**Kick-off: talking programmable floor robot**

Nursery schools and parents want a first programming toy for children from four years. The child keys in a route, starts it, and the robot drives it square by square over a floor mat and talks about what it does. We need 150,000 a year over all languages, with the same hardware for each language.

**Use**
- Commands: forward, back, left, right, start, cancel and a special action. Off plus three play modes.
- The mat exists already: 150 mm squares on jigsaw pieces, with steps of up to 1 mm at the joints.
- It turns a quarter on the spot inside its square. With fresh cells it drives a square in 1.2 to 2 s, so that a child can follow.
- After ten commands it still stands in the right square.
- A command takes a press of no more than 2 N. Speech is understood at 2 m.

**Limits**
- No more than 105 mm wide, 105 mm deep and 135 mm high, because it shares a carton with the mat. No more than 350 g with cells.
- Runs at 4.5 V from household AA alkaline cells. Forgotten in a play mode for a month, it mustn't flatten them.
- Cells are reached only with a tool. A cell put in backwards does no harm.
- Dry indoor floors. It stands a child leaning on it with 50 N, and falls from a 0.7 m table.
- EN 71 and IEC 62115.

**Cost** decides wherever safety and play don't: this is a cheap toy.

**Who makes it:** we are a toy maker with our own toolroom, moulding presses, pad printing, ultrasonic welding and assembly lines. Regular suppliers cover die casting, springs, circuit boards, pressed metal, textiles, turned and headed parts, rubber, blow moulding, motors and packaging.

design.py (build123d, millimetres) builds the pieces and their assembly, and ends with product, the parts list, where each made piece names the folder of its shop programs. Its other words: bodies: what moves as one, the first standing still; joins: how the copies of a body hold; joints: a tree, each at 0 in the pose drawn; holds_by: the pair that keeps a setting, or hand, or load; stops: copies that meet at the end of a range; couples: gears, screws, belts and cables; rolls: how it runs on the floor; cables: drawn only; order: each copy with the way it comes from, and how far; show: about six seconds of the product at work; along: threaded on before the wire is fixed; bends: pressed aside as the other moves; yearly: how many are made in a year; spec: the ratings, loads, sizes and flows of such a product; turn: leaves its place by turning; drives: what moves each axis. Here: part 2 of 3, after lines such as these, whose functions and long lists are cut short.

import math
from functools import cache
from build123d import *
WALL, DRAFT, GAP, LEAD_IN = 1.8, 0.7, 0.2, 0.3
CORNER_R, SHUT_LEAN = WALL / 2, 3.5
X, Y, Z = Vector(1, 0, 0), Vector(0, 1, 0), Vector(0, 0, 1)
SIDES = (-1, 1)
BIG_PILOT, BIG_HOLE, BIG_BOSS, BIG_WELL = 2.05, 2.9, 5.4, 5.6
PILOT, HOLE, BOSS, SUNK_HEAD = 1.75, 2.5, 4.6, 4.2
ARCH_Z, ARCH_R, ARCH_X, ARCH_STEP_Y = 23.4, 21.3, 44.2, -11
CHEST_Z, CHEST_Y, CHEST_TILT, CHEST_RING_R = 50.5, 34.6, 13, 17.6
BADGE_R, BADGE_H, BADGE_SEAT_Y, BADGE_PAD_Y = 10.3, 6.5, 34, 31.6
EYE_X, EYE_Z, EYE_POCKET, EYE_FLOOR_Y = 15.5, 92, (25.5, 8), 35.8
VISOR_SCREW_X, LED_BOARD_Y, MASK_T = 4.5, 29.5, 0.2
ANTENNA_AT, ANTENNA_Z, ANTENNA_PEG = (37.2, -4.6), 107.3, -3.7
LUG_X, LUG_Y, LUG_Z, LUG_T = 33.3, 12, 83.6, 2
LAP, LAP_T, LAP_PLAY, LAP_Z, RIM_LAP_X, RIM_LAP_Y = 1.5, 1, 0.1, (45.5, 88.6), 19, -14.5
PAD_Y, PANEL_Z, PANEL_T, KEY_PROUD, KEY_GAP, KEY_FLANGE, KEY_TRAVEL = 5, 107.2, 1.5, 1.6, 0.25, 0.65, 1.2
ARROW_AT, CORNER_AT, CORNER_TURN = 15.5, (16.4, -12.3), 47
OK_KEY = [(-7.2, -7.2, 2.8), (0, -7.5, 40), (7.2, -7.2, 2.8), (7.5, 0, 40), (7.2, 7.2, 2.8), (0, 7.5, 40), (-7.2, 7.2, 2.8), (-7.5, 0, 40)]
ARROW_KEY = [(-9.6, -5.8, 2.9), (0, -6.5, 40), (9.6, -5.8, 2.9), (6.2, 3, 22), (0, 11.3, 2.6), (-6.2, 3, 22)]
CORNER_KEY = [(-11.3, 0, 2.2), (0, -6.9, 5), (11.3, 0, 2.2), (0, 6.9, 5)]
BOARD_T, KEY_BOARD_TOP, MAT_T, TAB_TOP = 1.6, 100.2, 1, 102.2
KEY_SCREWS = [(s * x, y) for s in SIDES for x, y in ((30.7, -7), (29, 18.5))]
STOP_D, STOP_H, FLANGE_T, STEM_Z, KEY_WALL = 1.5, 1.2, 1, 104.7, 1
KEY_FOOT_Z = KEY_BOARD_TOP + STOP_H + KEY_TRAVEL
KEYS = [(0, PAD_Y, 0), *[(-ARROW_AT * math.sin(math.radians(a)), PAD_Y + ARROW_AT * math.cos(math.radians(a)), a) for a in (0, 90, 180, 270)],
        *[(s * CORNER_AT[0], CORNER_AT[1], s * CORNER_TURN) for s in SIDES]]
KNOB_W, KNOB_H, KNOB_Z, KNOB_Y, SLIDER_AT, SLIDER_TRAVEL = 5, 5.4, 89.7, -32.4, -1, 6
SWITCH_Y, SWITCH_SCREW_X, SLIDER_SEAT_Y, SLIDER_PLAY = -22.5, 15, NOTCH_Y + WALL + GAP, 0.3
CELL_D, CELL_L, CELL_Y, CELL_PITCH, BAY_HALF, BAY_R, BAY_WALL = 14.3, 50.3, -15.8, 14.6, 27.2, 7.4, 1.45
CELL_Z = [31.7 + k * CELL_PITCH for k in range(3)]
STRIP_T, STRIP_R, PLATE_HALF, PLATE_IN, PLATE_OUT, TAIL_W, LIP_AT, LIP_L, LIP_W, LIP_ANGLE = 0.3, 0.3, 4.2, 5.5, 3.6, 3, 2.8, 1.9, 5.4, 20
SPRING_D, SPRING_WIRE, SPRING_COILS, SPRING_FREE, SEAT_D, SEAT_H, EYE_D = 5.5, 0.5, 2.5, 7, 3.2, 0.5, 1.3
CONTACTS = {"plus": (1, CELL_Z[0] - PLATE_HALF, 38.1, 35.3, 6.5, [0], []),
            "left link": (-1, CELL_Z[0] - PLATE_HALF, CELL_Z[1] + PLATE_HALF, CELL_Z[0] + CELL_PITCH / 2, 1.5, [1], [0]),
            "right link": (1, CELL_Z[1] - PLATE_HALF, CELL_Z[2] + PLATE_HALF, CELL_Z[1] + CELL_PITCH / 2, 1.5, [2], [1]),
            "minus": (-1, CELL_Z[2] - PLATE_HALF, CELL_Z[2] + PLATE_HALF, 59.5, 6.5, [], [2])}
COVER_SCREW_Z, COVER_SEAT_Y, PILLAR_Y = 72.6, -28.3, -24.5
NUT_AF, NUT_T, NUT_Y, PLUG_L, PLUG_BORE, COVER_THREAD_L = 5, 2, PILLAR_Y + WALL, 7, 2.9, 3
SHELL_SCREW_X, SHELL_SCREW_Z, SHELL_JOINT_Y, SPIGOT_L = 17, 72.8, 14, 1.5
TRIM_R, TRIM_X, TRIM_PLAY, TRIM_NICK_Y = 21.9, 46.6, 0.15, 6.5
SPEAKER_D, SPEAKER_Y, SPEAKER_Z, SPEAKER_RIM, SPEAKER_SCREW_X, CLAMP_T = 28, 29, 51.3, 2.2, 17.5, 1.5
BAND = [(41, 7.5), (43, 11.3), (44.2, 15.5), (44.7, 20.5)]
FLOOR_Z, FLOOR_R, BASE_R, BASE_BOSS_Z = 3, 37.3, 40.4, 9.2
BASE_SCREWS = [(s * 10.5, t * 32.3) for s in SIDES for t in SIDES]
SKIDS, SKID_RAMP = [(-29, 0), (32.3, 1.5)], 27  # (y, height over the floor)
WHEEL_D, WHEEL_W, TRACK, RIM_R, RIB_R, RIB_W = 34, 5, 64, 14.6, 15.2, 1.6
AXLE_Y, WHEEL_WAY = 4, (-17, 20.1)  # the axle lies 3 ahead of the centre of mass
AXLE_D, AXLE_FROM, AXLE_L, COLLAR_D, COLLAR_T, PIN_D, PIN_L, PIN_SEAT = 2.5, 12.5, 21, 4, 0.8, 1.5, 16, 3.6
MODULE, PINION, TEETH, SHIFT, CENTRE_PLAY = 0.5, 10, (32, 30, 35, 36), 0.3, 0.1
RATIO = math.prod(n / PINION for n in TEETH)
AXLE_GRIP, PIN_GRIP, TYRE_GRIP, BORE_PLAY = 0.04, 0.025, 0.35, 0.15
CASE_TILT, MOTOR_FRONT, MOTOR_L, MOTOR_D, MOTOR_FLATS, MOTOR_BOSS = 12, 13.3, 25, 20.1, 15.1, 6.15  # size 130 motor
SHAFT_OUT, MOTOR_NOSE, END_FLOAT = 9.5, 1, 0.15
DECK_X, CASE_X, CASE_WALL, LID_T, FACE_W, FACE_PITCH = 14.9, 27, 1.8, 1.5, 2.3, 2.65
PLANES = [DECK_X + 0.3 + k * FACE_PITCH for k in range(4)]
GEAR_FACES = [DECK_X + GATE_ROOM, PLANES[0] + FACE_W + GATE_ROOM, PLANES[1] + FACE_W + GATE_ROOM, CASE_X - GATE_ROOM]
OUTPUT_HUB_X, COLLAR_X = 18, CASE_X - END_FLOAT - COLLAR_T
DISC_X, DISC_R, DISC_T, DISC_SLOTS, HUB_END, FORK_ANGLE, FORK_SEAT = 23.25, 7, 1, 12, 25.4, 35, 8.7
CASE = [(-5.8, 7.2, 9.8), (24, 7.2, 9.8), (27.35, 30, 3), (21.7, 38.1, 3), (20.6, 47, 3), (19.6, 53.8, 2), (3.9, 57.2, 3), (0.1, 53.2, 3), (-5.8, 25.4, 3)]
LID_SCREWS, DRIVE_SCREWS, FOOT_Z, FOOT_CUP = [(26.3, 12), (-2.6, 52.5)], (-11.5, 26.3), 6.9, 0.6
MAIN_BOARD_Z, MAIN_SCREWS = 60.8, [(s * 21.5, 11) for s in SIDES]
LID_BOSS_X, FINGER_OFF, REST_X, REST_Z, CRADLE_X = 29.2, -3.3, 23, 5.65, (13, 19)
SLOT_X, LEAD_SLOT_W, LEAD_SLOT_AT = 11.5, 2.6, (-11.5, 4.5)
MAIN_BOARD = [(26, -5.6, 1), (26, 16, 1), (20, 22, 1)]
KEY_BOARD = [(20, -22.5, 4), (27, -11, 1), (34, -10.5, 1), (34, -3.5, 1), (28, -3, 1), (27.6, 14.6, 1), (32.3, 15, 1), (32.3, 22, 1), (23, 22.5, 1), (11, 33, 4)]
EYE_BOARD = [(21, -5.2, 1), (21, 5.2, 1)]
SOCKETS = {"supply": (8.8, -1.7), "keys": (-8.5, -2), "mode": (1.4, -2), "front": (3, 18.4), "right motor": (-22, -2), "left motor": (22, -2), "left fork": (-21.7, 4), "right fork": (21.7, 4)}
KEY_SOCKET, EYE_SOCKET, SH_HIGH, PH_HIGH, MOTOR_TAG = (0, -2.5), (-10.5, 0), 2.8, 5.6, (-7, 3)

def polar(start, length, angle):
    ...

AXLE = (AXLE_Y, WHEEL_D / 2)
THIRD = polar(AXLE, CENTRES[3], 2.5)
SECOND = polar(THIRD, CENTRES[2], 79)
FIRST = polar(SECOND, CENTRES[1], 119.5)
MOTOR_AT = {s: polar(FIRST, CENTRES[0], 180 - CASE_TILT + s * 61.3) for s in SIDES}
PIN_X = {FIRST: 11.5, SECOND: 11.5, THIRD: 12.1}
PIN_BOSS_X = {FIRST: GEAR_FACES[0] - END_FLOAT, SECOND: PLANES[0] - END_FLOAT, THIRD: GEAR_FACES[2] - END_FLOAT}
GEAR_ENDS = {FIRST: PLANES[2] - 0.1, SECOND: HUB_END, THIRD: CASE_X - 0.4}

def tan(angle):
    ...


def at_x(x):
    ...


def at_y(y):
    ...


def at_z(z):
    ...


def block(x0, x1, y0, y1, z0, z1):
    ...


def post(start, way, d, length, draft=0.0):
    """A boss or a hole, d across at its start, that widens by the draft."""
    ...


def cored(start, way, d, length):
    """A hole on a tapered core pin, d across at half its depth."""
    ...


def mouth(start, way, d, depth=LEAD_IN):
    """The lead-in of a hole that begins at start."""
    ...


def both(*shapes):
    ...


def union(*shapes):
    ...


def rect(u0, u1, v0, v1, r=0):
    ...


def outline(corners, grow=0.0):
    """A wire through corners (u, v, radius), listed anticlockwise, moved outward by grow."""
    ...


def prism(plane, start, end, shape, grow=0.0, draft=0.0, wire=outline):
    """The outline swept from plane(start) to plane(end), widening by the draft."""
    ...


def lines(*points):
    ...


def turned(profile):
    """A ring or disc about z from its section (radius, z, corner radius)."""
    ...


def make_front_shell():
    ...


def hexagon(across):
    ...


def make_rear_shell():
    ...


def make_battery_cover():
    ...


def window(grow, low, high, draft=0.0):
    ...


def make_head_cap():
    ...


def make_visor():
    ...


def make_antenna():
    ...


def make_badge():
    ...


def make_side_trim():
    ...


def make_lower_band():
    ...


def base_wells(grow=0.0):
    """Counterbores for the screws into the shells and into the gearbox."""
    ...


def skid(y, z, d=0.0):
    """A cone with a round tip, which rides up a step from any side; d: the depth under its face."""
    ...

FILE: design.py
def make_base():
    top = BAND[0][1]
    lip = [(BASE_R - 1.55, top, 0), (BASE_R - 1.65, top + 1.3, 0), (BASE_R - 2.6, top + 1.3, 0), (BASE_R - 2.7, top - 1, 0)]  # centres the band
    with BuildPart() as base:
        add(turned([(0, FLOOR_Z, 0), (FLOOR_R + 0.3, FLOOR_Z, 2), (BASE_R, top - 1, 0), (BASE_R, top, 0), *lip, (FLOOR_R - 0.8, FLOOR_Z + WALL, 1), (0, FLOOR_Z + WALL, 0)]))
        # Two ramped skids, two rests under the gearbox's ends, screw wells, and cups that find the gearbox's feet
        add([skid(*at) for at in SKIDS])
        add([skid(*at, WALL) for at in SKIDS], mode=Mode.SUBTRACT)
        add(both(prism(at_z, REST_Z, FLOOR_Z + 1, rect(REST_X, REST_X + 1.2, AXLE_Y, AXLE_Y + 8), draft=1)))
        add([*(post((*at, BASE_BOSS_Z), -Z, 8.2, BASE_BOSS_Z - FLOOR_Z - 1.5, 1) for at in BASE_SCREWS), *(post((0, y, FOOT_Z + FOOT_CUP), -Z, 7.4, 3.8, 1) for y in DRIVE_SCREWS)])
        add([*base_wells(), *(post((0, y, FOOT_Z), Z, BOSS + LAP_PLAY, 1, 40) for y in DRIVE_SCREWS)], mode=Mode.SUBTRACT)
        add([*(post((*at, 0), Z, BIG_HOLE, 12) for at in BASE_SCREWS), *(post((0, y, 0), Z, HOLE, 12) for y in DRIVE_SCREWS)], mode=Mode.SUBTRACT)
        add(both(prism(at_z, 0, 10, rect(CASE_X + LID_T, 50, *WHEEL_WAY, 1), 0.2, 1)), mode=Mode.SUBTRACT)
    return base.part


# ---------------------------------------------------------------- keypad
KEY_SHAPES = [OK_KEY, *[ARROW_KEY] * 4, *[CORNER_KEY] * 2]


def key_place(k, z=KEY_FOOT_Z):
    x, y, turn = KEYS[k]
    return Location((x, y, z), (0, 0, turn))


KEY_H = PANEL_Z + KEY_PROUD - KEY_FOOT_Z


def key_hollow(shape, grow=0.0):
    return prism(at_z, KEY_H - 1.4 + grow, -1, shape, grow - KEY_WALL - 0.1, DRAFT)


def key_stops(shape):
    arcs = outline(shape, -0.2).edges().filter_by(GeomType.CIRCLE)
    return [arc @ 0.5 for arc in arcs if arc.radius < 6]


def key(shape, flat=0.0):
    """flat: how far the flange is cut back on four sides, which leaves room for the neighbours' flanges and the gate's vestige"""
    stem = STEM_Z - KEY_FOOT_Z
    with BuildPart() as cap:
        add(prism(at_z, 0, KEY_H, shape, 0.06, -DRAFT))
        fillet(cap.faces().sort_by(Axis.Z)[-1].edges(), 1.3)
        add(prism(at_z, 0, FLANGE_T, shape, KEY_FLANGE))  # its stop under the panel
        if flat:
            half = cap.part.bounding_box().max.Y - flat
            add(block(-half, half, -half, half, -1, KEY_H + 1), mode=Mode.INTERSECT)
        add(key_hollow(shape), mode=Mode.SUBTRACT)
        add([post(at - Z * STOP_H, Z, STOP_D - 0.1, STOP_H + 0.5, 2) for at in key_stops(shape)])
        add(post((0, 0, stem), Z, 3, KEY_H - stem - 1, 1))  # stem on the mat's dome
    return cap.part


def make_ok_key():
    return key(OK_KEY, flat=0.45)


def make_arrow_key():
    return key(ARROW_KEY)


def make_corner_key():
    return key(CORNER_KEY)


def screw_tab(x, y, r, low, high):
    return Pos(x, y) * Rot(0, 0, math.degrees(math.atan2(y - PAD_Y, x))) * prism(at_z, low, high, [(-8, -r, 0), (r + 0.1, -r, r - 0.1), (r + 0.1, r, r - 0.1), (-8, r, 0)])


def make_keypad_panel():
    foot = KEY_BOARD_TOP + MAT_T
    with BuildPart() as panel:
        add(window(-0.2, PANEL_Z, foot, DRAFT))
        # Tabs under the cap's bosses
        for x, y in KEY_SCREWS:
            add(screw_tab(x, y, 2.4, foot, TAB_TOP))
            add(post((x, y, KEY_BOARD_TOP), Z, BOSS - 0.2, MAT_T + 0.5))
        add(window(-1.3, PANEL_Z - PANEL_T, foot - 0.5, DRAFT), mode=Mode.SUBTRACT)
        # Each key is guided in a collar
        for k, shape in enumerate(KEY_SHAPES):
            add(key_place(k) * prism(at_z, FLANGE_T, PANEL_Z - KEY_FOOT_Z - 0.5, shape, KEY_GAP + 0.9) & window(-0.5, foot, PANEL_Z))
        add([key_place(k) * prism(at_z, KEY_H, 0.5, shape, KEY_GAP - 0.02, 0.55) for k, shape in enumerate(KEY_SHAPES)], mode=Mode.SUBTRACT)
        add([post((*at, KEY_BOARD_TOP - 1), Z, HOLE, 5) for at in KEY_SCREWS], mode=Mode.SUBTRACT)
    return panel.part


# The domes stand higher than the keys let them, and their pills meet the board before the keys' travel ends
DOME_PRELOAD, PILL_Z, PILL_D, PILL_T = 0.3, 1.25, 3, 0.5
DOME_H = STEM_Z - KEY_BOARD_TOP + DOME_PRELOAD
# A dome's web is a flat cone, as thin as fills, from its foot to its knee (radius, z); in silicone of 50 Shore A it snaps at 1.6 N, and is down to 1.2 N when the pill lands
WEB_T, WEB_FOOT, WEB_KNEE, VENT_W, VENT_H = 0.52, (4.1, MAT_T), (2.6, 2.3), 1.5, 0.3


def web(d):
    """The foot and the knee of the web, d outside its middle."""
    (r0, z0), (r1, z1) = WEB_FOOT, WEB_KNEE
    out = d * math.hypot(r0 - r1, z1 - z0) / (z1 - z0)
    return (r0 + out, z0, 0), (r1 + out - d * (r0 - r1) / (z1 - z0), z1 + d, 0)


def make_contact_mat():
    (foot, knee), (inner_foot, inner_knee), pill_top = web(WEB_T / 2), web(-WEB_T / 2), PILL_Z + PILL_T
    with BuildPart() as mat:
        add(window(-0.15, 0, MAT_T))
        add([screw_tab(*at, 3.2, 0, MAT_T) for at in KEY_SCREWS])
        add([post((*at, -1), Z, BOSS - 0.1, 3) for at in KEY_SCREWS], mode=Mode.SUBTRACT)
        add([key_place(k, -1) * post(at, Z, STOP_D + 0.8, 3) for k, shape in enumerate(KEY_SHAPES) for at in key_stops(shape)], mode=Mode.SUBTRACT)
        # Seven domes, each with a stud that is moulded onto its carbon pill
        with Locations(*(at[:2] for at in KEYS)):
            add(turned([(0, 0.5, 0), (foot[0], 0.5, 0), foot, knee, (knee[0] - 0.7, DOME_H, 0.4), (0, DOME_H, 0)]))
            add(turned([(0, -1, 0), (inner_foot[0] + 0.1, -1, 0), inner_foot, inner_knee, (PILL_D / 2 + 0.2, inner_knee[1], 0), (PILL_D / 2, pill_top, 0), (0, pill_top, 0)]), mode=Mode.SUBTRACT)
        # Air channels link all domes and open at the front and rear edges
        add(block(-VENT_W / 2, VENT_W / 2, -40, 40, -1, VENT_H), mode=Mode.SUBTRACT)
        add([block(-x, x, y - VENT_W / 2, y + VENT_W / 2, -1, VENT_H) for x, y in ((ARROW_AT, PAD_Y), CORNER_AT)], mode=Mode.SUBTRACT)
    return mat.part


def bare_board(half, holes):
    with BuildPart() as board:
        add(prism(at_z, 0, BOARD_T, half + [(-x, y, r) for x, y, r in half[::-1]]))
        with Locations(*((x, y, BOARD_T) for x, y in holes)):
            Hole(HOLE / 2)
    return board.part


def make_key_board():
    return bare_board(KEY_BOARD, KEY_SCREWS)


def make_main_board():
    return bare_board(MAIN_BOARD, MAIN_SCREWS)


def make_eye_board():
    return bare_board(EYE_BOARD, [(s * VISOR_SCREW_X, 0) for s in SIDES])


MASK_HALF = [half - CORNER_R - 0.1 for half in EYE_POCKET]  # it lies on the flat of the pocket's floor
MASK = rect(-MASK_HALF[0], MASK_HALF[0], -MASK_HALF[1], MASK_HALF[1], 3)
MASK_EYE, MASK_HOLE = rect(-5.5, 5.5, -4.3, 4.3, 4), 3


def make_eye_mask():
    with BuildPart() as mask:
        add(prism(at_z, 0, MASK_T, MASK))
        for s in SIDES:
            add([Pos(s * EYE_X, 0) * prism(at_z, -1, 1, MASK_EYE), post((s * VISOR_SCREW_X, 0, -1), Z, MASK_HOLE, 2)], mode=Mode.SUBTRACT)
    return mask.part


def slider_socket(grow=0.0):
    return prism(at_y, KNOB_Y + 1.5 - grow, SWITCH_Y + 1, rect(-1.08, 1.08, -1.08, 1.08), grow, 0.55)


def make_mode_slider():
    seat, half = SLIDER_SEAT_Y, KNOB_W / 2 + SLIDER_TRAVEL + 2 * SLIDER_PLAY
    with BuildPart() as slider:
        add(prism(at_y, seat, KNOB_Y, rect(-KNOB_W / 2, KNOB_W / 2, -KNOB_H / 2, KNOB_H / 2, 0.9), draft=-DRAFT))
        fillet(slider.faces().sort_by(Axis.Y)[0].edges(), 0.7)
        # Blind behind the slot, and the socket for the switch's lever
        add(prism(at_y, seat, seat + 1.2, rect(-half, half, -3.9, 3.9, 0.6)))
        add(prism(at_y, SWITCH_Y - GAP, seat + 0.5, rect(-2.2, 2.2, -2.2, 2.2, 0.5), draft=1))
        add(slider_socket(), mode=Mode.SUBTRACT)
    return slider.part


def make_speaker_clamp():
    """A ring on the speaker's rim"""
    with BuildPart() as clamp:
        with BuildSketch():
            Circle(SPEAKER_D / 2 - 0.1)
            SlotCenterToCenter(2 * SPEAKER_SCREW_X, 6)
            Circle(10.6, mode=Mode.SUBTRACT)
            with GridLocations(2 * SPEAKER_SCREW_X, 0, 2, 1):
                Circle(HOLE / 2, mode=Mode.SUBTRACT)
        extrude(amount=CLAMP_T)
    return clamp.part


def make_nut_plug():
    """Cemented in behind the cover's nut, so that the screwdriver can't push it out"""
    with BuildPart() as plug:
        add(prism(at_z, 0, PLUG_L, hexagon(NUT_AF + 0.1), draft=DRAFT))
        add(post((0, 0, PLUG_L + 1), -Z, PLUG_BORE, PLUG_L + 2, 1), mode=Mode.SUBTRACT)
    return plug.part


# ---------------------------------------------------------------- battery contacts
PLATE_X = BAY_HALF - STRIP_T
SPRING_L = 2 * PLATE_X - CELL_L
# From the cells' axes: where a tail begins to fold round the back of the bay
FOLD_AT = BAY_R + BAY_WALL + 0.1 - STRIP_R


def contact_spots(kind):
    """Along the plate, down from its tail: its upper and lower edge, its plus places and its minus places."""
    side, low, high, z, folded, plus, minus = CONTACTS[kind]
    return z - high, z - low, [z - CELL_Z[k] for k in plus], [z - CELL_Z[k] for k in minus]


def tail_length(kind):
    return FOLD_AT + math.pi / 2 * (STRIP_R + STRIP_T / 2) + CONTACTS[kind][4]


def contact_flat(kind, tail, lip):
    """The plate, with a tail toward the bay's floor and a lip toward its mouth that reach so far from the cells' axes."""
    side, (top, bottom, plus, minus), w, v = CONTACTS[kind][0], contact_spots(kind), TAIL_W / 2, LIP_W / 2
    edge, end = (lambda x: LIP_AT - 0.6 if any(abs(x - at) < CELL_PITCH / 2 for at in plus) else PLATE_OUT), 0.8 if tail > FOLD_AT else 0
    corners = [(top, -edge(top), 0.4)]
    for at in plus:
        step = lambda s: [(at + s * PLATE_HALF, -edge(at), 0.2), (at + s * (PLATE_HALF + 1.5), -PLATE_OUT, 0.2)][::s] if any((other - at) * s > 0 for other in minus) else []
        corners += [*step(-1), (at - v, -edge(at), 0.2), (at - v, -lip, 0.5 * (lip > LIP_AT)), (at + v, -lip, 0.5 * (lip > LIP_AT)), (at + v, -edge(at), 0.2), *step(1)]
    corners += [(bottom, -edge(bottom), 0.4), (bottom, PLATE_IN, 0.4), (w, PLATE_IN, 0.2), (w, tail, end), (-w, tail, end), (-w, PLATE_IN, 0.2), (top, PLATE_IN, 0.4)]
    return [(x, -side * y, r) for x, y, r in corners][::-side]


def folded(x, half, at, angle, leg, corner):
    """A bend toward the bay's wall that begins at y = at, and the leg beyond it."""
    way = math.copysign(1, at)
    knee = Axis((x, at, -STRIP_R), -way * X)
    bend = Solid.revolve(Face(at_y(at).location * outline(rect(x - half, x + half, 0, STRIP_T))), angle, knee)
    ends = [(x - half, at, 0), (x + half, at, 0), (x + half, at + way * leg, corner), (x - half, at + way * leg, corner)]
    return [bend, prism(at_z, 0, STRIP_T, ends[::int(way)]).rotate(knee, angle)]


def contact(kind, fitted=True):
    """Its tail is pushed through the bay's floor and folded over there; a terminal's ends in a solder eye, clear of the plastic."""
    side, leg, (top, bottom, plus, minus) = CONTACTS[kind][0], CONTACTS[kind][4], contact_spots(kind)
    with BuildPart() as strip:
        add(prism(at_z, 0, STRIP_T, contact_flat(kind, FOLD_AT if fitted else tail_length(kind), LIP_AT)))
        for x in plus:
            add(folded(x, LIP_W / 2, side * LIP_AT, LIP_ANGLE, LIP_L, 0.5))
        # A dimple centres each spring
        for x in minus:
            add(post((x, 0, STRIP_T), Z, SEAT_D + 2 * SEAT_H, SEAT_H, -45))
            add(post((x, 0, 0), Z, SEAT_D + 2 * SEAT_H, SEAT_H, -45), mode=Mode.SUBTRACT)
        if fitted:
            add(folded(0, TAIL_W / 2, -side * FOLD_AT, 90, leg, 0.8))
        if not (plus and minus):
            eye = ((0, 0, TAIL_W / 2 - STRIP_R - leg), -side * Y) if fitted else ((0, side * (TAIL_W / 2 - tail_length(kind)), -1), Z)
            add(post(*eye, EYE_D, 12), mode=Mode.SUBTRACT)
    return strip.part


def make_contact_spring():
    with BuildPart() as spring:
        with BuildSketch():
            Circle(SPRING_D / 2)
            Circle(SPRING_D / 2 - SPRING_WIRE, mode=Mode.SUBTRACT)
        extrude(amount=SPRING_L)
    return spring.part


def make_plus_contact():
    return contact("plus")


def make_left_link():
    return contact("left link")


def make_right_link():
    return contact("right link")


def make_minus_contact():
    return contact("minus")


# ---------------------------------------------------------------- drive
def motor_frame(x):
    """Across the gearbox at x, from the lower motor's centre, leaning with the motors."""
    return Plane((x, *MOTOR_AT[1]), x_dir=(0, *polar((0, 0), 1, -CASE_TILT)), z_dir=X)


def shaft(side, x, at, angle=0.0):
    """Where a piece lies on a shaft: its z points outward, its first tooth at that angle from forward."""
    return Plane((side * x, *at), x_dir=(0, *polar((0, 0), 1, angle)), z_dir=side * X).location


def can(length, grow=0.0, draft=0.0, nose=0.0):
    """A size 130 motor's outline, from its front face backward; nose: the radius of that face's edge."""
    def ring(z, more):
        r, h = MOTOR_D / 2 + more, MOTOR_FLATS / 2 + more
        w = math.sqrt(r * r - h * h)
        return Wire([Edge.make_three_point_arc((w, -h, z), (r, 0, z), (w, h, z)), *lines((w, h, z), (-w, h, z)), Edge.make_three_point_arc((-w, h, z), (-r, 0, z), (-w, -h, z)), *lines((-w, -h, z), (w, -h, z))])
    body = Solid.make_loft([ring(0, grow), ring(-length, grow + length * tan(draft))], ruled=True)
    return body.fillet(nose, body.faces().sort_by(Axis.Z)[-1].edges()) if nose else body


def motor_pocket(side, grow=0.0):
    return shaft(side, MOTOR_FRONT + grow, MOTOR_AT[side], -CASE_TILT) * can(MOTOR_FRONT + DECK_X + 0.4 + grow, 0.06 + grow, 0.55, CORNER_R)


def motor_mouth(side):
    """The pocket's lead-in, which runs on through the radius along the case's wall, and spares the pins' bosses."""
    depth, flare = MOTOR_FRONT + DECK_X - LEAD_IN - 0.1, LEAD_IN + 0.12
    grow = depth * tan(0.55) - 0.04
    lead_in = union(can(flare, grow, 45), Pos(0, 0, -flare) * can(CORNER_R, grow + flare, DRAFT))
    return shaft(side, MOTOR_FRONT - depth, MOTOR_AT[side], -CASE_TILT) * lead_in - [post((-CASE_X, *at), X, 2.8, 2 * CASE_X) for at in (FIRST, SECOND)]


def case_half(grow, draft, start=0.0, end=CASE_X):
    return prism(at_x, start, end, CASE, grow, draft)


def lead_slot_place(side):
    """On the rear wall beside the tags of that side's motor: x into the case, z outward past the motor's tail."""
    u, v = LEAD_SLOT_AT
    return shaft(-side, 0, polar(polar(MOTOR_AT[side], u, -CASE_TILT), side * v, 90 - CASE_TILT), -CASE_TILT)


def fork_place(side):
    """The optical fork: its origin on the second gear's pin, x toward its board, z outward."""
    return shaft(side, 0, SECOND, FORK_ANGLE)


def make_gearbox_frame():
    lean, axle_boss_x, (y, z) = DRAFT, OUTPUT_HUB_X - END_FLOAT, AXLE
    inside, tubes = case_half(0, lean, CASE_WALL / 2, CASE_X + 1), [post((CASE_X, *at), -X, BOSS - 0.1, CASE_X, 0.55) for at in LID_SCREWS]
    with BuildPart() as room:
        add(inside)
        # The case's wall runs into the middle wall and into the motors' deck with a radius
        fillet(room.faces().sort_by(Axis.X)[0].edges(), CORNER_R)
        add(prism(motor_frame, DECK_X, 0, [(-14, -9.2, 0), (11.6, -9.2, 1), (12.8, 11.8, 0), (17, 13, 0), (17, 31, 0), (-14, 31, 0)], draft=lean), mode=Mode.SUBTRACT)
        fillet([edge for edge in room.edges().filter_by_position(Axis.X, DECK_X - 0.01, DECK_X + 0.01) if inside.shell().distance_to(edge @ 0.5) < 0.01], CORNER_R)
        for at in (SECOND, THIRD):
            add(post((PIN_BOSS_X[at], *at), -X, 3.8, PIN_BOSS_X[at], lean), mode=Mode.SUBTRACT)
        # A rib beside its pin keeps the second gear off the first
        add(shaft(1, 0, SECOND, -60) * prism(at_z, GEAR_FACES[1] - END_FLOAT, 0, rect(1.3, 3.3, -0.6, 0.6), draft=lean), mode=Mode.SUBTRACT)
        add(prism(at_x, DECK_X - 0.1, 0, [(y - 2.5, z - 2.5, 2.4), (y + 2.5, z - 2.5, 2.4), (y + 2.7, z + 3.4, 0), (y - 2.7, z + 4.5, 0)], draft=lean), mode=Mode.SUBTRACT)
        add([post((PIN_BOSS_X[FIRST], *FIRST), -X, 3, 1.5), post((axle_boss_x, *AXLE), -X, 4.6, 3.5, 1)], mode=Mode.SUBTRACT)
        add([post(motor_frame(CASE_WALL / 2).from_local_coords((u, 9.3)), X, 2.6, DECK_X, lean) for u in (-9, 9.8)])
    with BuildPart() as half:
        add(case_half(CASE_WALL, -lean))
        add(tubes)
        fillet([edge for edge in half.edges(Select.NEW) if edge.length > CASE_X - 1], CORNER_R)
        add([post((*MAIN_SCREWS[1], MAIN_BOARD_Z), -Z, BOSS, 4.6, 1), post((12, 5, MAIN_BOARD_Z), -Z, 2.6, 3.1, 1)])
        add(room.part, mode=Mode.SUBTRACT)
        add(tubes)
        for at, start in PIN_X.items():
            add([post((start, *at), X, PIN_D - PIN_GRIP, PIN_SEAT), post((start + PIN_SEAT, *at), X, PIN_D - PIN_GRIP, 6, 0.55), mouth((PIN_BOSS_X[at], *at), -X, PIN_D - PIN_GRIP)], mode=Mode.SUBTRACT)
        add([post((AXLE_FROM - 0.5, *AXLE), X, AXLE_D + BORE_PLAY - 0.02, 7, 0.55), mouth((axle_boss_x, *AXLE), -X, AXLE_D + BORE_PLAY), post((CASE_WALL / 2, *AXLE), X, 1.6, 12, 1.5)], mode=Mode.SUBTRACT)
        add([*(cored((CASE_X + 0.5, *at), -X, PILOT - 0.05, 12) for at in LID_SCREWS), post((*MAIN_SCREWS[1], MAIN_BOARD_Z + 1), -Z, PILOT, 7)], mode=Mode.SUBTRACT)
        add(fork_place(1) * prism(at_z, PLANES[2] + 0.3, CASE_X + 1, rect(FORK_SEAT - 1.2, FORK_SEAT + 3, -1.9, 1.9), draft=lean), mode=Mode.SUBTRACT)
    with BuildPart() as frame:
        add(both(half.part))
        for y, wall in zip(DRIVE_SCREWS, (-4, 21)):
            add(post((0, y, FOOT_Z), Z, BOSS, 8.6, DRAFT))
            add(block(-CASE_WALL / 2 + 0.1, CASE_WALL / 2 - 0.1, y, wall, FOOT_Z + 2, FOOT_Z + 7.5))
            add(post((0, y, FOOT_Z - 1), Z, PILOT, 8.1), mode=Mode.SUBTRACT)
        for s in SIDES:
            add([motor_pocket(s), post((0, *MOTOR_AT[s]), s * X, MOTOR_BOSS + 0.12, DECK_X + 0.1), mouth((s * MOTOR_FRONT, *MOTOR_AT[s]), s * X, MOTOR_BOSS + 0.12)], mode=Mode.SUBTRACT)
            add(motor_mouth(s), mode=Mode.SUBTRACT)
            # Each motor's leads leave through the rear wall, inboard of the gear room
            add(lead_slot_place(s) * prism(at_z, SLOT_X, CASE_X + 1, rect(-2, 3.5, -LEAD_SLOT_W / 2, LEAD_SLOT_W / 2), draft=lean), mode=Mode.SUBTRACT)
    return frame.part


def lid_holes(grow=0.0):
    """Blind bores for the pins, and the lead-ins of these and of the axle's bearing."""
    d, deep = PIN_D + 0.12, LEAD_IN + 0.1
    bores = [post((start + PIN_L + 0.05 + grow, *at), -X, d + 4 * grow, 8) for at, start in PIN_X.items()]
    if grow:
        return [*bores, post((CASE_X + deep, *AXLE), -X, AXLE_D + 4 * grow, 1)]
    return [*bores, *(mouth((end + END_FLOAT, *at), X, d, deep) for at, end in GEAR_ENDS.items()), mouth((CASE_X, *AXLE), X, AXLE_D + BORE_PLAY, deep)]


def gearbox_lid(side):
    """Drawn for the right side. A finger holds the other side's motor beside its rear bearing, and a tongue shuts the slot behind that motor's leads."""
    grow, mouth_grow = CASE_WALL - CASE_X * tan(DRAFT), (CASE_X - CASE_WALL / 2) * tan(DRAFT)
    with BuildPart() as lid:
        add(case_half(grow, 0, CASE_X, CASE_X + LID_T))
        add([post((CASE_X, *at), X, 5.8, LID_T) for at in LID_SCREWS])
        add([post((LID_BOSS_X, *at), -X, d, 1, 10) for at, d in ((AXLE, 5), (THIRD, 2.8))])
        add([post((end + END_FLOAT, *at), X, 5.4 if at == SECOND else 3.7, CASE_X - end, 1) for at, end in GEAR_ENDS.items()])
        # A tapered spigot enters the case at its top and at its front corner
        spigot = case_half(mouth_grow - LAP_PLAY, -10, CASE_X, CASE_X - 1.8) - case_half(mouth_grow - 1.4, 1, CASE_X + 0.1, CASE_X - 2)
        add([spigot & block(0, 30, -10, 30, 50, 60), spigot & prism(at_x, 0, 30, [(THIRD[0] - 2, 3, 0), (30, 3, 0), (THIRD[0] - 2, THIRD[1] + 2, 0)])])
        start = MOTOR_L + 2 - MOTOR_FRONT + 0.05
        add(post((start, *polar(MOTOR_AT[-side], FINGER_OFF, -CASE_TILT)), X, 2.9, CASE_X + 0.5 - start, 1))
        tongue = lead_slot_place(-side) * prism(at_z, DECK_X, CASE_X + 0.5, rect(-0.4, 0.6, LAP_PLAY - LEAD_SLOT_W / 2, LEAD_SLOT_W / 2 - LAP_PLAY), draft=0.55)
        add(tongue if side > 0 else tongue.mirror(Plane.YZ))
        add([*lid_holes(), post((CASE_X - 1, *AXLE), X, AXLE_D + BORE_PLAY, 4)], mode=Mode.SUBTRACT)
        for at in LID_SCREWS:
            add([post((CASE_X - 1, *at), X, HOLE, 4), mouth((CASE_X + LID_T, *at), -X, HOLE, (SUNK_HEAD - HOLE) / 2)], mode=Mode.SUBTRACT)
        if side < 0:
            mirror(about=Plane.YZ, mode=Mode.REPLACE)
    return lid.part


def make_left_lid():
    return gearbox_lid(-1)


def make_right_lid():
    return gearbox_lid(1)

def teeth(count, low, high, topped=0.0):
    # Teeth of 20 degrees, pinions shifted out and wheels in; each involute flank is drawn as one arc
    shift, addendum, dedendum = (SHIFT, 1.22, 1.05) if count == PINION else (-SHIFT, 0.9, 1.55)
    pitch = MODULE * count / 2
    base, tip, root = pitch * math.cos(math.radians(20)), pitch + MODULE * addendum - topped, pitch - MODULE * dedendum
    involute = lambda r: math.tan(a := math.acos(min(base / r, 1))) - a
    half = lambda r: math.degrees((math.pi / 2 + 2 * shift * tan(20)) / count + involute(pitch) - involute(r))
    start, step, edges = max(base, root), 360 / count, []
    radii = (start, 0.55 * start + 0.45 * tip, tip)
    for k in range(count):
        up, down = ([polar((0, 0), r, k * step + s * half(r)) for r in radii] for s in SIDES)
        foot = [polar((0, 0), root, k * step + a) for a in (-half(root), half(root), step - half(root))]
        edges += [*lines(foot[0], up[0])] if root < base else []
        edges += [Edge.make_three_point_arc(*up), *lines(up[2], down[2]), Edge.make_three_point_arc(*down[::-1])]
        edges += lines(down[0], *foot[1:]) if root < base else lines(*foot[1:])
    return Solid.extrude(Face(Pos(0, 0, low) * Wire(edges)), Z * (high - low))


# Gears are drawn with z measured from the gearbox's middle
def make_motor_pinion():
    """Pressed home on the shaft's end before the motor is fitted; its tips pass through the seat of the motor's boss."""
    floor = MOTOR_FRONT + SHAFT_OUT
    with BuildPart() as gear:
        add(teeth(PINION, PLANES[0], PLANES[0] + FACE_W, topped=0.06))
        add(post((0, 0, floor + 1), -Z, 3.7, floor - PLANES[0] - 1, 0.55))
        add([post((0, 0, floor), -Z, 1.97, 10), mouth((0, 0, PLANES[0]), Z, 1.97)], mode=Mode.SUBTRACT)
    return gear.part


def pin_bore(start):
    return [post((0, 0, 10), Z, PIN_D + BORE_PLAY, 20), mouth((0, 0, start), Z, PIN_D + BORE_PLAY)]


def make_first_gear():
    with BuildPart() as gear:
        add(teeth(TEETH[0], GEAR_FACES[0], PLANES[0] + FACE_W))
        add(teeth(PINION, PLANES[0] + FACE_W, GEAR_ENDS[FIRST]))
        add(pin_bore(GEAR_FACES[0]), mode=Mode.SUBTRACT)
    return gear.part


def flatted_hub(grow=0.0):
    return post((0, 0, DISC_X), Z, 3.8 + 2 * grow, HUB_END - DISC_X) & block(-5, 1.55 + grow, -5, 5, 0, 30)


def make_second_gear():
    with BuildPart() as gear:
        add(teeth(TEETH[1], GEAR_FACES[1], PLANES[1] + FACE_W))
        add(teeth(PINION, PLANES[1] + FACE_W, DISC_X))
        add(flatted_hub())
        add(pin_bore(GEAR_FACES[1]), mode=Mode.SUBTRACT)
    return gear.part


def make_third_gear():
    with BuildPart() as gear:
        add(teeth(TEETH[2], GEAR_FACES[2], PLANES[2] + FACE_W))
        add(teeth(PINION, PLANES[2] + FACE_W, GEAR_ENDS[THIRD]))
        add(pin_bore(GEAR_FACES[2]), mode=Mode.SUBTRACT)
    return gear.part


def make_output_gear():
    """Pressed on from the axle's inner end, up to its collar."""
    with BuildPart() as gear:
        add(teeth(TEETH[3], PLANES[3], GEAR_FACES[3]))
        add(post((0, 0, PLANES[3] + 1.8), Z, 13, 4, 2), mode=Mode.SUBTRACT)
        add([post((0, 0, OUTPUT_HUB_X), Z, 4.1, PLANES[3] + 1 - OUTPUT_HUB_X, 0.55), post((0, 0, COLLAR_X), -Z, 5, 2, 2)])
        add([post((0, 0, 10), Z, AXLE_D - AXLE_GRIP, 20), mouth((0, 0, COLLAR_X), -Z, AXLE_D - AXLE_GRIP)], mode=Mode.SUBTRACT)
    return gear.part


def make_encoder_disc():
    with BuildPart() as disc:
        with BuildSketch(at_z(DISC_X)):
            Circle(DISC_R)
            with PolarLocations(DISC_R - 0.7, DISC_SLOTS):
                Rectangle(3.4, 1.4, mode=Mode.SUBTRACT)
        extrude(amount=DISC_T)
        add(post((0, 0, DISC_X), Z, 6.2, HUB_END - DISC_X))
        add(flatted_hub(-0.02), mode=Mode.SUBTRACT)
        chamfer(disc.faces().sort_by(Axis.Z)[0].inner_wires()[0].edges(), LEAD_IN)
    return disc.part


def axle_profile():
    """(radius, z) from the inner end, with the collar that the output gear is pressed against."""
    r, collar = AXLE_D / 2, COLLAR_X - AXLE_FROM
    return [(0, 0), (r - LEAD_IN, 0), (r, LEAD_IN), (r, collar), (COLLAR_D / 2 - 0.2, collar), (COLLAR_D / 2, collar + 0.2), (COLLAR_D / 2, collar + COLLAR_T - 0.2),
            (COLLAR_D / 2 - 0.2, collar + COLLAR_T), (r, collar + COLLAR_T), (r, AXLE_L - LEAD_IN), (r - LEAD_IN, AXLE_L), (0, AXLE_L)]


def make_axle():
    # The knurls that the output gear and the wheel are pressed on are rolled, but drawn plain
    with BuildPart() as axle:
        with BuildSketch(Plane.XZ):
            Polygon(*axle_profile(), align=None)
        revolve(axis=Axis.Z)
    return axle.part


def make_wheel():
    """Pressed on until the axle's end meets the floor of its bore."""
    w, rib, floor = WHEEL_W / 2, RIB_W / 2, AXLE_FROM + AXLE_L - TRACK / 2
    with BuildPart() as wheel:
        add(turned([(0, -w, 0), (2.9, -w, 0), (3, -rib, 0), (RIM_R - 1.4, -rib, 0), (RIM_R - 1.3, -w, 0), (RIM_R, -w, 0.3), (RIM_R, -rib, 0), (RIB_R, -rib, 0.3),
                    (RIB_R, rib, 0.3), (RIM_R, rib, 0), (RIM_R, w, 0.3), (RIM_R - 1.3, w, 0), (RIM_R - 1.4, rib, 0), (3, rib, 0), (2.9, w, 0), (0, w, 0)]))
        with PolarLocations(8.2, 6):
            Cylinder(2.8, WHEEL_W, mode=Mode.SUBTRACT)
        add([post((0, 0, floor), -Z, AXLE_D - AXLE_GRIP, WHEEL_W), mouth((0, 0, -w), Z, AXLE_D - AXLE_GRIP)], mode=Mode.SUBTRACT)
    return wheel.part


def make_tyre():
    """Its bore and groove are under size, so that it is stretched onto the rim."""
    w, rib, bore, groove = WHEEL_W / 2, RIB_W / 2 + 0.05, RIM_R - TYRE_GRIP, RIB_R - TYRE_GRIP
    with BuildPart() as tyre:
        add(turned([(bore, -w, 0), (WHEEL_D / 2, -w, 0.8), (WHEEL_D / 2, w, 0.8), (bore, w, 0), (bore, rib, 0), (groove, rib, 0), (groove, -rib, 0), (bore, -rib, 0)]))
        with PolarLocations(WHEEL_D / 2, 24, start_angle=7.5):
            Box(0.7, 1, WHEEL_W + 1, mode=Mode.SUBTRACT)
    return tyre.part


# ---------------------------------------------------------------- bought pieces
def screw(d, length, head_d, head_h, point):
    with BuildPart() as part:
        add(turned([(0, -length, 0), (point[0] / 2, -length, 0), (d / 2, point[1] - length, 0), (d / 2, 0, 0), (head_d / 2, 0, 0), (head_d / 2, head_h, 0.45 * head_h), (0, head_h, 0)]))
        with Locations((0, 0, head_h)):
            Box(d, 0.5, head_h, mode=Mode.SUBTRACT)
            Box(0.5, d, head_h, mode=Mode.SUBTRACT)
    return part.part


def tapping(d, length):
    return screw(d, length, round(1.9 * d, 1), round(0.83 * d, 2), (0.2 * d, 0.8 * d))


def make_lid_screw():
    with BuildPart() as part:
        add(turned([(0, -8, 0), (0.2, -8, 0), (1.1, -6.2, 0), (1.1, 1.1 - SUNK_HEAD / 2, 0), (1.9, 1.9 - SUNK_HEAD / 2, 0), (1.9, 0, 0), (0, 0, 0)]))
        Box(2, 0.5, 1.2, mode=Mode.SUBTRACT)
        Box(0.5, 2, 1.2, mode=Mode.SUBTRACT)
    return part.part


def make_carbon_pill():
    with BuildPart() as pill:
        Cylinder(PILL_D / 2, PILL_T, align=(Align.CENTER, Align.CENTER, Align.MIN))
    return pill.part


def make_cover_nut():
    with BuildPart() as nut:
        with BuildSketch():
            RegularPolygon(NUT_AF / 2, 6, major_radius=False)
            Circle(1.25, mode=Mode.SUBTRACT)
        extrude(amount=NUT_T)
    return nut.part


def make_cover_screw():
    with BuildPart() as part:
        add(screw(2.5, 8, 5, 2.1, (1.9, 0.3)))
        add(turned(rect(0.95, 2, COVER_THREAD_L - 8, 0)), mode=Mode.SUBTRACT)
    return part.part


def make_gear_pin():
    with BuildPart() as pin:
        Cylinder(PIN_D / 2, PIN_L, align=(Align.CENTER, Align.CENTER, Align.MIN))
        chamfer(pin.edges().filter_by(GeomType.CIRCLE), 0.15)
    return pin.part


def make_motor():
    with BuildPart() as motor:
        add([can(MOTOR_L, nose=MOTOR_NOSE), post((0, 0, -MOTOR_L - 2), Z, 10, 3), post((0, 0, -1), Z, MOTOR_BOSS, 2.6)])
        with Locations(*((MOTOR_TAG[0], s * MOTOR_TAG[1], -MOTOR_L) for s in SIDES)):
            Box(0.4, 1.8, 5)
        add(post((0, 0, -20), Z, 2.06, 25), mode=Mode.SUBTRACT)
    return motor.part


def make_motor_shaft():
    with BuildPart() as rotor:
        add(post((0, 0, -19.9), Z, 2, 19.9 + SHAFT_OUT))
    return rotor.part


def make_fork():
    # A slotted optical switch on its carrier, drawn as blocks; the gearbox's wall lies between its shoulders and the carrier
    low, high, wall = PLANES[2] + 0.4, CASE_X - 0.1, FORK_SEAT + CASE_WALL - 0.1
    with BuildPart() as fork:
        add([block(4, wall + 0.5, -1.8, 1.8, low, high), block(DISC_R + 0.6, FORK_SEAT, -2.6, 2.6, low, high), block(wall, wall + 1, -3.6, 3.6, low - 3, high)])
        add(block(0, DISC_R + 0.5, -3, 3, DISC_X - 0.6, DISC_X + DISC_T + 0.6), mode=Mode.SUBTRACT)
    return fork.part


def make_cell():
    r = CELL_D / 2
    with BuildPart() as cell:
        add(turned([(0, 0, 0), (r, 0, 0.4), (r, CELL_L - 1.2, 0.4), (2.55, CELL_L - 1.2, 0), (2.55, CELL_L, 0), (0, CELL_L, 0)]))
    return cell.part


def make_speaker():
    r = SPEAKER_D / 2
    with BuildPart() as speaker:
        add(turned([(0, -4.9, 0), (6.5, -4.9, 0.4), (6.5, -3.4, 0), (10, -SPEAKER_RIM, 0), (r, -SPEAKER_RIM, 0), (r, 0, 0), (r - 1.3, 0, 0), (4, -1.4, 0), (0, -0.8, 0)]))
    return speaker.part


def make_switch():
    with BuildPart() as switch:
        add([prism(at_y, 0, 0.6, rect(-SWITCH_SCREW_X - 2.5, SWITCH_SCREW_X + 2.5, -3, 3, 2)), block(-9, 9, 0.3, 6, -3.2, 3.2)])
        add([block(-1 - SLIDER_TRAVEL / 2, 1 + SLIDER_TRAVEL / 2, -1, 3, -1.05, 1.05), *both(post((SWITCH_SCREW_X, -1, 0), Y, HOLE, 3))], mode=Mode.SUBTRACT)
    return switch.part


def make_switch_lever():
    with BuildPart() as lever:
        add(block(-1, 1, -7, 2.95, -1, 1))
    return lever.part


# ---------------------------------------------------------------- the product
def facing(at, way):
    return Plane(at, z_dir=way).location


def meshed(pinion, wheel, count, angle):
    """The angle of a pinion's first tooth where its wheel's stands at that angle."""
    line = math.degrees(math.atan2(wheel[1] - pinion[1], wheel[0] - pinion[0]))
    return line + (180 - (angle - line - 180) * count) / PINION


THIRD_TURN = meshed(THIRD, AXLE, TEETH[3], 0)
SECOND_TURN = meshed(SECOND, THIRD, TEETH[2], THIRD_TURN)
FIRST_TURN = meshed(FIRST, SECOND, TEETH[1], SECOND_TURN)
MOTOR_TURN = {s: meshed(MOTOR_AT[s], FIRST, TEETH[0], FIRST_TURN) for s in SIDES}
CONTACT_AT = [Plane((s * BAY_HALF, CELL_Y, z), x_dir=-Z, z_dir=-s * X).location for s, low, high, z, *_ in CONTACTS.values()]
CELL_WAYS = list(zip((1, -1, 1), CELL_Z))
PILL_AT = [Pos(x, y, PILL_Z) for x, y, turn in KEYS]

if __name__ == "__main__":
    arrow_key, corner_key, antenna, trim, cell, pin = make_arrow_key(), make_corner_key(), make_antenna(), make_side_trim(), make_cell(), make_gear_pin()
    motor, motor_shaft, pinion, first, second, third = make_motor(), make_motor_shaft(), make_motor_pinion(), make_first_gear(), make_second_gear(), make_third_gear()
    output, disc, fork, axle, wheel, tyre = make_output_gear(), make_encoder_disc(), make_fork(), make_axle(), make_wheel(), make_tyre()
    big, short, medium, long = tapping(2.6, 8), tapping(2.2, 6.5), tapping(2.2, 8), tapping(2.2, 13)
    sunk, pill, spring = make_lid_screw(), make_carbon_pill(), make_contact_spring()
    assembly = Compound(children=[
        Location() * make_front_shell(),  # Front shell-1
        Location() * make_rear_shell(),  # Rear shell-1
        Location() * make_head_cap(),  # Head cap-1
        Location() * make_visor(),  # Visor-1
        Location() * make_battery_cover(),  # Battery cover-1
        Location() * make_lower_band(),  # Lower band-1
        Location() * make_base(),  # Base-1
        Location() * make_badge(),  # Badge-1
        *[shaft(s, ARCH_X + TRIM_PLAY, (0, ARCH_Z), 90) * trim for s in SIDES],  # Side trim
        *[Pos(s * ANTENNA_AT[0], ANTENNA_AT[1], ANTENNA_Z) * antenna for s in SIDES],  # Antenna
        Location() * make_keypad_panel(),  # Keypad panel-1
        key_place(0) * make_ok_key(),  # OK key-1
        *[key_place(k) * arrow_key for k in range(1, 5)],  # Arrow key
        key_place(5) * corner_key,  # Cancel key-1
        key_place(6) * corner_key,  # Action key-1
        Pos(0, 0, KEY_BOARD_TOP) * make_contact_mat(),  # Contact mat-1
        *[Pos(0, 0, KEY_BOARD_TOP) * at * pill for at in PILL_AT],  # Carbon pill
        Pos(0, 0, KEY_BOARD_TOP - BOARD_T) * make_key_board(),  # Key board-1
        Plane((0, EYE_FLOOR_Y, EYE_Z), x_dir=X, z_dir=Y).location * make_eye_mask(),  # Eye mask-1
        Plane((0, LED_BOARD_Y - BOARD_T, EYE_Z), x_dir=X, z_dir=Y).location * make_eye_board(),  # Eye board-1
        Pos(0, 0, MAIN_BOARD_Z) * make_main_board(),  # Main board-1
        facing((0, SPEAKER_Y, SPEAKER_Z), Y) * make_speaker(),  # Speaker-1
        Plane((0, SPEAKER_Y - SPEAKER_RIM, SPEAKER_Z), x_dir=X, z_dir=-Y).location * make_speaker_clamp(),  # Speaker clamp-1
        Pos(SLIDER_AT, 0, KNOB_Z) * make_mode_slider(),  # Mode slider-1
        Pos(0, SWITCH_Y, KNOB_Z) * make_switch(),  # Mode switch-1
        Pos(SLIDER_AT, SWITCH_Y, KNOB_Z) * make_switch_lever(),  # Switch lever-1
        CONTACT_AT[0] * make_plus_contact(),  # Plus contact-1
        CONTACT_AT[1] * make_left_link(),  # Left link contact-1
        CONTACT_AT[2] * make_right_link(),  # Right link contact-1
        CONTACT_AT[3] * make_minus_contact(),  # Minus contact-1
        *[facing((-s * PLATE_X, CELL_Y, z), s * X) * spring for s, z in CELL_WAYS],  # Contact spring
        *[facing((s * (PLATE_X - CELL_L), CELL_Y, z), s * X) * cell for s, z in CELL_WAYS],  # Cell
        Location() * make_gearbox_frame(),  # Gearbox frame-1
        Location() * make_left_lid(),  # Left lid-1
        Location() * make_right_lid(),  # Right lid-1
        *[shaft(s, MOTOR_FRONT, MOTOR_AT[s], -CASE_TILT) * motor for s in SIDES],  # Motor
        *[shaft(s, MOTOR_FRONT, MOTOR_AT[s]) * motor_shaft for s in SIDES],  # Motor shaft
        *[shaft(s, 0, MOTOR_AT[s], MOTOR_TURN[s]) * pinion for s in SIDES],  # Motor pinion
        *[shaft(s, 0, FIRST, FIRST_TURN) * first for s in SIDES],  # First gear
        *[shaft(s, 0, SECOND, SECOND_TURN) * second for s in SIDES],  # Second gear
        *[shaft(s, 0, SECOND, SECOND_TURN) * disc for s in SIDES],  # Encoder disc
        *[shaft(s, 0, THIRD, THIRD_TURN) * third for s in SIDES],  # Third gear
        *[shaft(s, 0, AXLE) * output for s in SIDES],  # Output gear
        *[shaft(s, x, at) * pin for s in SIDES for at, x in PIN_X.items()],  # Gear pin
        *[fork_place(s) * fork for s in SIDES],  # Optical fork
        *[shaft(s, AXLE_FROM, AXLE) * axle for s in SIDES],  # Axle
        *[shaft(s, TRACK / 2, AXLE) * wheel for s in SIDES],  # Wheel
        *[shaft(s, TRACK / 2, AXLE) * tyre for s in SIDES],  # Tyre
        *[facing((s * SHELL_SCREW_X, SHELL_JOINT_Y - WALL, SHELL_SCREW_Z), -Y) * big for s in SIDES],  # Shell screw
        *[facing((s * LUG_X, LUG_Y - LUG_T, LUG_Z), -Y) * big for s in SIDES],  # Cap screw
        *[facing((*at, BASE_BOSS_Z - 1.7), -Z) * big for at in BASE_SCREWS],  # Base screw
        *[facing((0, y, FOOT_Z - 1.6), -Z) * medium for y in DRIVE_SCREWS],  # Drive screw
        *[shaft(s, CASE_X + LID_T, at) * sunk for s in SIDES for at in LID_SCREWS],  # Lid screw
        *[facing((*at, MAIN_BOARD_Z + BOARD_T), Z) * short for at in MAIN_SCREWS],  # Board screw
        *[facing((*at, KEY_BOARD_TOP - BOARD_T), -Z) * medium for at in KEY_SCREWS],  # Keypad screw
        *[facing((s * ANTENNA_AT[0], ANTENNA_AT[1], ANTENNA_Z - WALL), -Z) * medium for s in SIDES],  # Antenna screw
        *[facing((s * VISOR_SCREW_X, LED_BOARD_Y - BOARD_T, EYE_Z), -Y) * long for s in SIDES],  # Visor screw
        *[facing((s * SPEAKER_SCREW_X, SPEAKER_Y - SPEAKER_RIM - CLAMP_T, SPEAKER_Z), -Y) * short for s in SIDES],  # Speaker screw
        *[facing((s * SWITCH_SCREW_X, SWITCH_Y + 0.6, KNOB_Z), Y) * short for s in SIDES],  # Switch screw
        facing((0, BADGE_PAD_Y, CHEST_Z), -Y) * short,  # Badge screw-1
        facing((0, COVER_SEAT_Y, COVER_SCREW_Z), -Y) * make_cover_screw(),  # Cover screw-1
        Plane((0, NUT_Y, COVER_SCREW_Z), x_dir=X, z_dir=Y).location * make_cover_nut(),  # Cover nut-1
        Plane((0, NUT_Y + NUT_T, COVER_SCREW_Z), x_dir=X, z_dir=Y).location * make_nut_plug(),  # Nut plug-1
    ])

WHITE, RED = "#f2f0ee plastic", "#d5101e plastic"
MOTOR = "brushed DC motor size 130, 4.5 V, 6000 rpm under load, 0.6 mN m, stall 2 mN m at 0.9 A, with a knurled shaft and 100 nF built into its end cap"
SWITCH = "slide switch 2P4T with detents and mounting ears, 2 mm steps, 6 V 2 A"
HANDS = [(1, -1, "left"), (2, 1, "right")]
KEY_COPIES = {"OK key": "OK key-1", "forward key": "Arrow key-1", "left key": "Arrow key-2", "back key": "Arrow key-3", "right key": "Arrow key-4", "cancel key": "Cancel key-1", "action key": "Action key-1"}
# Each train from the wheel back to the motor: body, its piece with the pinion, the body that it drives, the piece driven there, and the teeth of that
TRAIN = [("third gear", "Third gear", "wheel", "Output gear", TEETH[3]), ("second gear", "Second gear", "third gear", "Third gear", TEETH[2]),
         ("first gear", "First gear", "second gear", "Second gear", TEETH[1]), ("rotor", "Motor pinion", "first gear", "First gear", TEETH[0])]
# At the wheel: the motor's 0.6 and 2 mN m through 121 to 1, at 90% a stage
WHEEL_RATED, WHEEL_PEAK = (round(torque * RATIO * 0.9 ** 4, 3) for torque in (0.0006, 0.002))
SQUARE = 150


def made(folder, material, finish, **more):
    return {"folder": folder, "material": material, "finish": finish, **more}


def copies(name, *numbers):
    return [f"{name}-{n}" for n in numbers]


def put(names, way=None, travel=30):
    return {"put": [names] if isinstance(names, str) else names, **({"from": way, "travel": travel} if way else {})}


PILLS = copies("Carbon pill", *range(1, len(KEYS) + 1))
SPRUNG = {f"{kind.capitalize()} contact-1": f"Contact spring-{k + 1}" for kind, (*_, minus) in CONTACTS.items() for k in minus}


def train_steps(n, s, hand):
    out = s * X
    return [put(copies("Gear pin", 3 * n - 2, 3 * n - 1, 3 * n), out), put(f"First gear-{n}", out), put(f"Second gear-{n}", out), put(f"Third gear-{n}", out), put(f"@{hand} axle", out),
            put([f"Encoder disc-{n}", f"Optical fork-{n}"], out), put(f"{hand.title()} lid-1", out), put(copies("Lid screw", 2 * n - 1, 2 * n), out), put(f"@{hand} wheel", out)]


def key_press(name):
    return [{"move": {name: -KEY_TRAVEL}, "seconds": 0.2}, {"move": {name: 0}, "seconds": 0.2}]


def lead(colour, *corners, d=0.8):
    """One wire from the first corner to the last; it rounds those between, passing the middle of each inner leg."""
    legs = [(Vector(a), Vector(b)) for a, b in zip(corners, corners[1:])]
    points = [legs[0][0], *((a + b) / 2 for a, b in legs[1:-1]), legs[-1][1]]
    return {"d": d, "finish": f"{colour} plastic", "through": [["body", p, (b - a).normalized()] for p, (a, b) in zip(points, legs)]}


def plug(name, dx=0.0):
    """The last leg of a wire that goes down into a socket of the main board."""
    x, y = SOCKETS[name]
    top = MAIN_BOARD_Z + BOARD_T + (PH_HIGH if name == "supply" else SH_HIGH)
    return (x + dx, y, top + 6), (x + dx, y, top)


def harness(name, colours, *points, aside=0.0):
    """Wires side by side, 1 apart across x, from a part to its ways of a socket, which lie so far aside of the socket's middle."""
    return [lead(colour, *(Vector(p) + X * dx for p in points), *plug(name, aside + dx)) for colour, dx in zip(colours, (k - (len(colours) - 1) / 2 for k in range(len(colours))))]


def motor_leads(s, hand):
    """From the motor's tags across its end cap, out of the slot beside them, up behind the gearbox and round the board's edge."""
    wires, slot = [], lead_slot_place(s)
    for k, colour in zip(SIDES, ("black", "red")):
        tag = shaft(s, MOTOR_FRONT, MOTOR_AT[s], -CASE_TILT) * Pos(MOTOR_TAG[0], k * MOTOR_TAG[1], -MOTOR_L - 1.5 - 0.5 * k)
        x, y_out = DECK_X - 1.7 + 0.5 * k, SOCKETS[f"{hand} motor"][1]
        inside, outside = ((slot * Pos(u, -0.3, x)).position for u in (2.4, -1.6))
        way = [(x + 1, -6, 50), (x + 3, -5.9, 57.6 - 0.5 * k), (29.6 + 0.5 * k, -2.5, 57.4 - 0.5 * k), (28.5 + 0.5 * k, y_out, 71.7 + 0.5 * k)]
        wires.append(lead(colour, tag.position, inside, outside, *((-s * x, y, z) for x, y, z in way), *plug(f"{hand} motor", 0.5 * s * k)))
    return wires


def fork_leads(s, hand):
    """From the gearbox's middle outward, a fork's pads are minus, plus and pulse; the left one faces the other way, so its wires make a half twist as they rise"""
    pads = [(fork_place(s) * Pos(FORK_SEAT + CASE_WALL + out, 0, SOCKETS["right fork"][0] + 1)).position for out in (0.9, 4.5)]
    way = [*pads, (s * 23.5, 25.5, 48), (s * 23.5, 21.5, 63), (s * 23.5, 13, 70.5)]
    across = [s * X, s * X, X if s > 0 else 1.5 * Y, X, X]
    return [lead(colour, *(Vector(p) + step * k for p, step in zip(way, across)), *plug(f"{hand} fork", k)) for k, colour in enumerate(("black", "red", "yellow"), -1)]


# Electrics
#   4.5 V, 1.8 A at most: three AA cells, through one pole of the mode switch, which is the hard stop, to the supply socket, a 2 A resettable fuse and a MOSFET against reversed cells;
#     a 5.6 V zener takes what the motors generate when the robot is pushed along
#   3.0 V, 30 mA: an MCP1700 for the controller and the voice memory
#   Each motor, 0.9 A stalled: a DRV8837 bridge, which brakes by shorting it, through a resettable fuse that holds 0.3 A and trips at 0.6, by a pair to its socket;
#     the controller also stops a motor whose fork gives no pulse for 0.5 s
#   Each optical fork, 5 mA: fed through a transistor and read by a controller input, by three wires;  the seven keys: controller inputs, by an eight-way ribbon
#   Mode switch, second pole: two controller inputs, by three wires;  speaker, 8 ohm: the PAM8302, by a pair;  eyes, 30 mA: a transistor, by a pair
#   Standby, about 0.1 mA: the controller turns off the forks, both bridges and the amplifier, and a key wakes it
#   Each kind of lead has a plug of its own, and the two of a kind have one pin-out: JST SH with 2 ways for a motor, 3 for a fork, 4 for the mode switch, 5 for eyes and speaker together, 8 for the keys; JST PH for the supply
# Keys, eyes and speaker are plugged in through the open back; the supply and mode leads let the rear shell stand 50 off for that, and then lie looped in the head, above the screw tubes
# Plugs and the hot melt that relieves the soldered ends are not drawn, and the ribbon is drawn as eight wires
TAG_X, TAG_Y, TAGS_Y = BAY_HALF + STRIP_R + CONTACTS["plus"][4] - TAIL_W / 2, CELL_Y + FOLD_AT + STRIP_R + STRIP_T, SWITCH_Y + 6
RIBBON_Z, EYE_PLUG_Y = KEY_BOARD_TOP - BOARD_T - SH_HIGH, LED_BOARD_Y - BOARD_T - SH_HIGH
CABLES = [
    lead("red", (TAG_X, TAG_Y + 0.3, CONTACTS["plus"][3]), (TAG_X, -5, 42), (31.6, -5, 66), (27, -8, 81), (16, -8, 88), (7, -11.5, KNOB_Z), (7, TAGS_Y, KNOB_Z), d=1.1),
    lead("red", (4.5, TAGS_Y, KNOB_Z), (4.5, -11, KNOB_Z), (7, -2, 86), (11, 11, 95), (13, 24, 94), (12, 24, 82), (10.5, 6, 83.5), (9.8, -1.7, 79), *plug("supply", 1), d=1.1),
    lead("black", (-TAG_X, TAG_Y + 0.3, CONTACTS["minus"][3]), (-32, -5, 65), (-29.6, -8, 73), (-26, -16, 82), (-2, -16, 81), (10, -15, 81), (8, -5, 80), *plug("supply", -1), d=1.1),
    *harness("mode", ("white", "green", "black"), (0.5, TAGS_Y, KNOB_Z), (0.5, -11, KNOB_Z), (1.5, -2, 83), (2.5, 22, 98), (2.5, 22, 79), (1.9, -2, 79), aside=0.5),
    *harness("keys", ["grey"] * 8, (*KEY_SOCKET, RIBBON_Z), (*KEY_SOCKET, RIBBON_Z - 5), (-6, -9, 92), (-8.5, -12.5, 84), (-8.5, -2, 77)),
    *harness("front", ("blue", "red"), (EYE_SOCKET[0], EYE_PLUG_Y, EYE_Z), (EYE_SOCKET[0], EYE_PLUG_Y - 6, EYE_Z), (-10, 10, 84), (-0.5, 17, 76), aside=-1.5),
    *harness("front", ("black", "red"), (4, SPEAKER_Y - 2.8, SPEAKER_Z + 7), (4.2, 23.4, 61), (6, 25.6, 79), (5.5, 18.4, 79), aside=1.5),
    *[wire for n, s, hand in HANDS for wire in motor_leads(s, hand) + fork_leads(s, hand)],
]

product = {
    "name": "Talking programmable floor robot",
    "yearly": 150000,
    "pieces": {
        "Front shell": made("front_shell", "ABS", WHITE),
        "Rear shell": made("rear_shell", "ABS", WHITE),
        "Head cap": made("head_cap", "ABS", RED),
        "Visor": made("visor", "PC", "#14161a plastic"),
        "Battery cover": made("battery_cover", "ABS", WHITE),
        "Lower band": made("lower_band", "ABS", RED),
        "Base": made("base", "ABS", WHITE),
        "Badge": made("badge", "ABS", "#1746b4 plastic"),
        "Side trim": made("side_trim", "ABS", RED),
        "Antenna": made("antenna", "ABS", RED),
        "Keypad panel": made("keypad_panel", "ABS", "#4d464d plastic"),
        "OK key": made("ok_key", "ABS", WHITE),
        "Arrow key": made("arrow_key", "ABS", "#93c440 plastic"),
        "Cancel key": made("corner_key", "ABS", "#8fd0ea plastic"),
        "Action key": made("corner_key", "ABS", "#f0c838 plastic"),
        "Contact mat": made("contact_mat", "silicone", "light grey rubber"),
        "Carbon pill": {"bought": "conductive carbon pill for keypads, 3 x 0.5, under 100 ohm", "material": "silicone", "finish": "black rubber", "grams": 0.005},
        "Key board": made("key_board", "FR4", "green"),
        "Eye mask": made("eye_mask", "PET", "black plastic"),
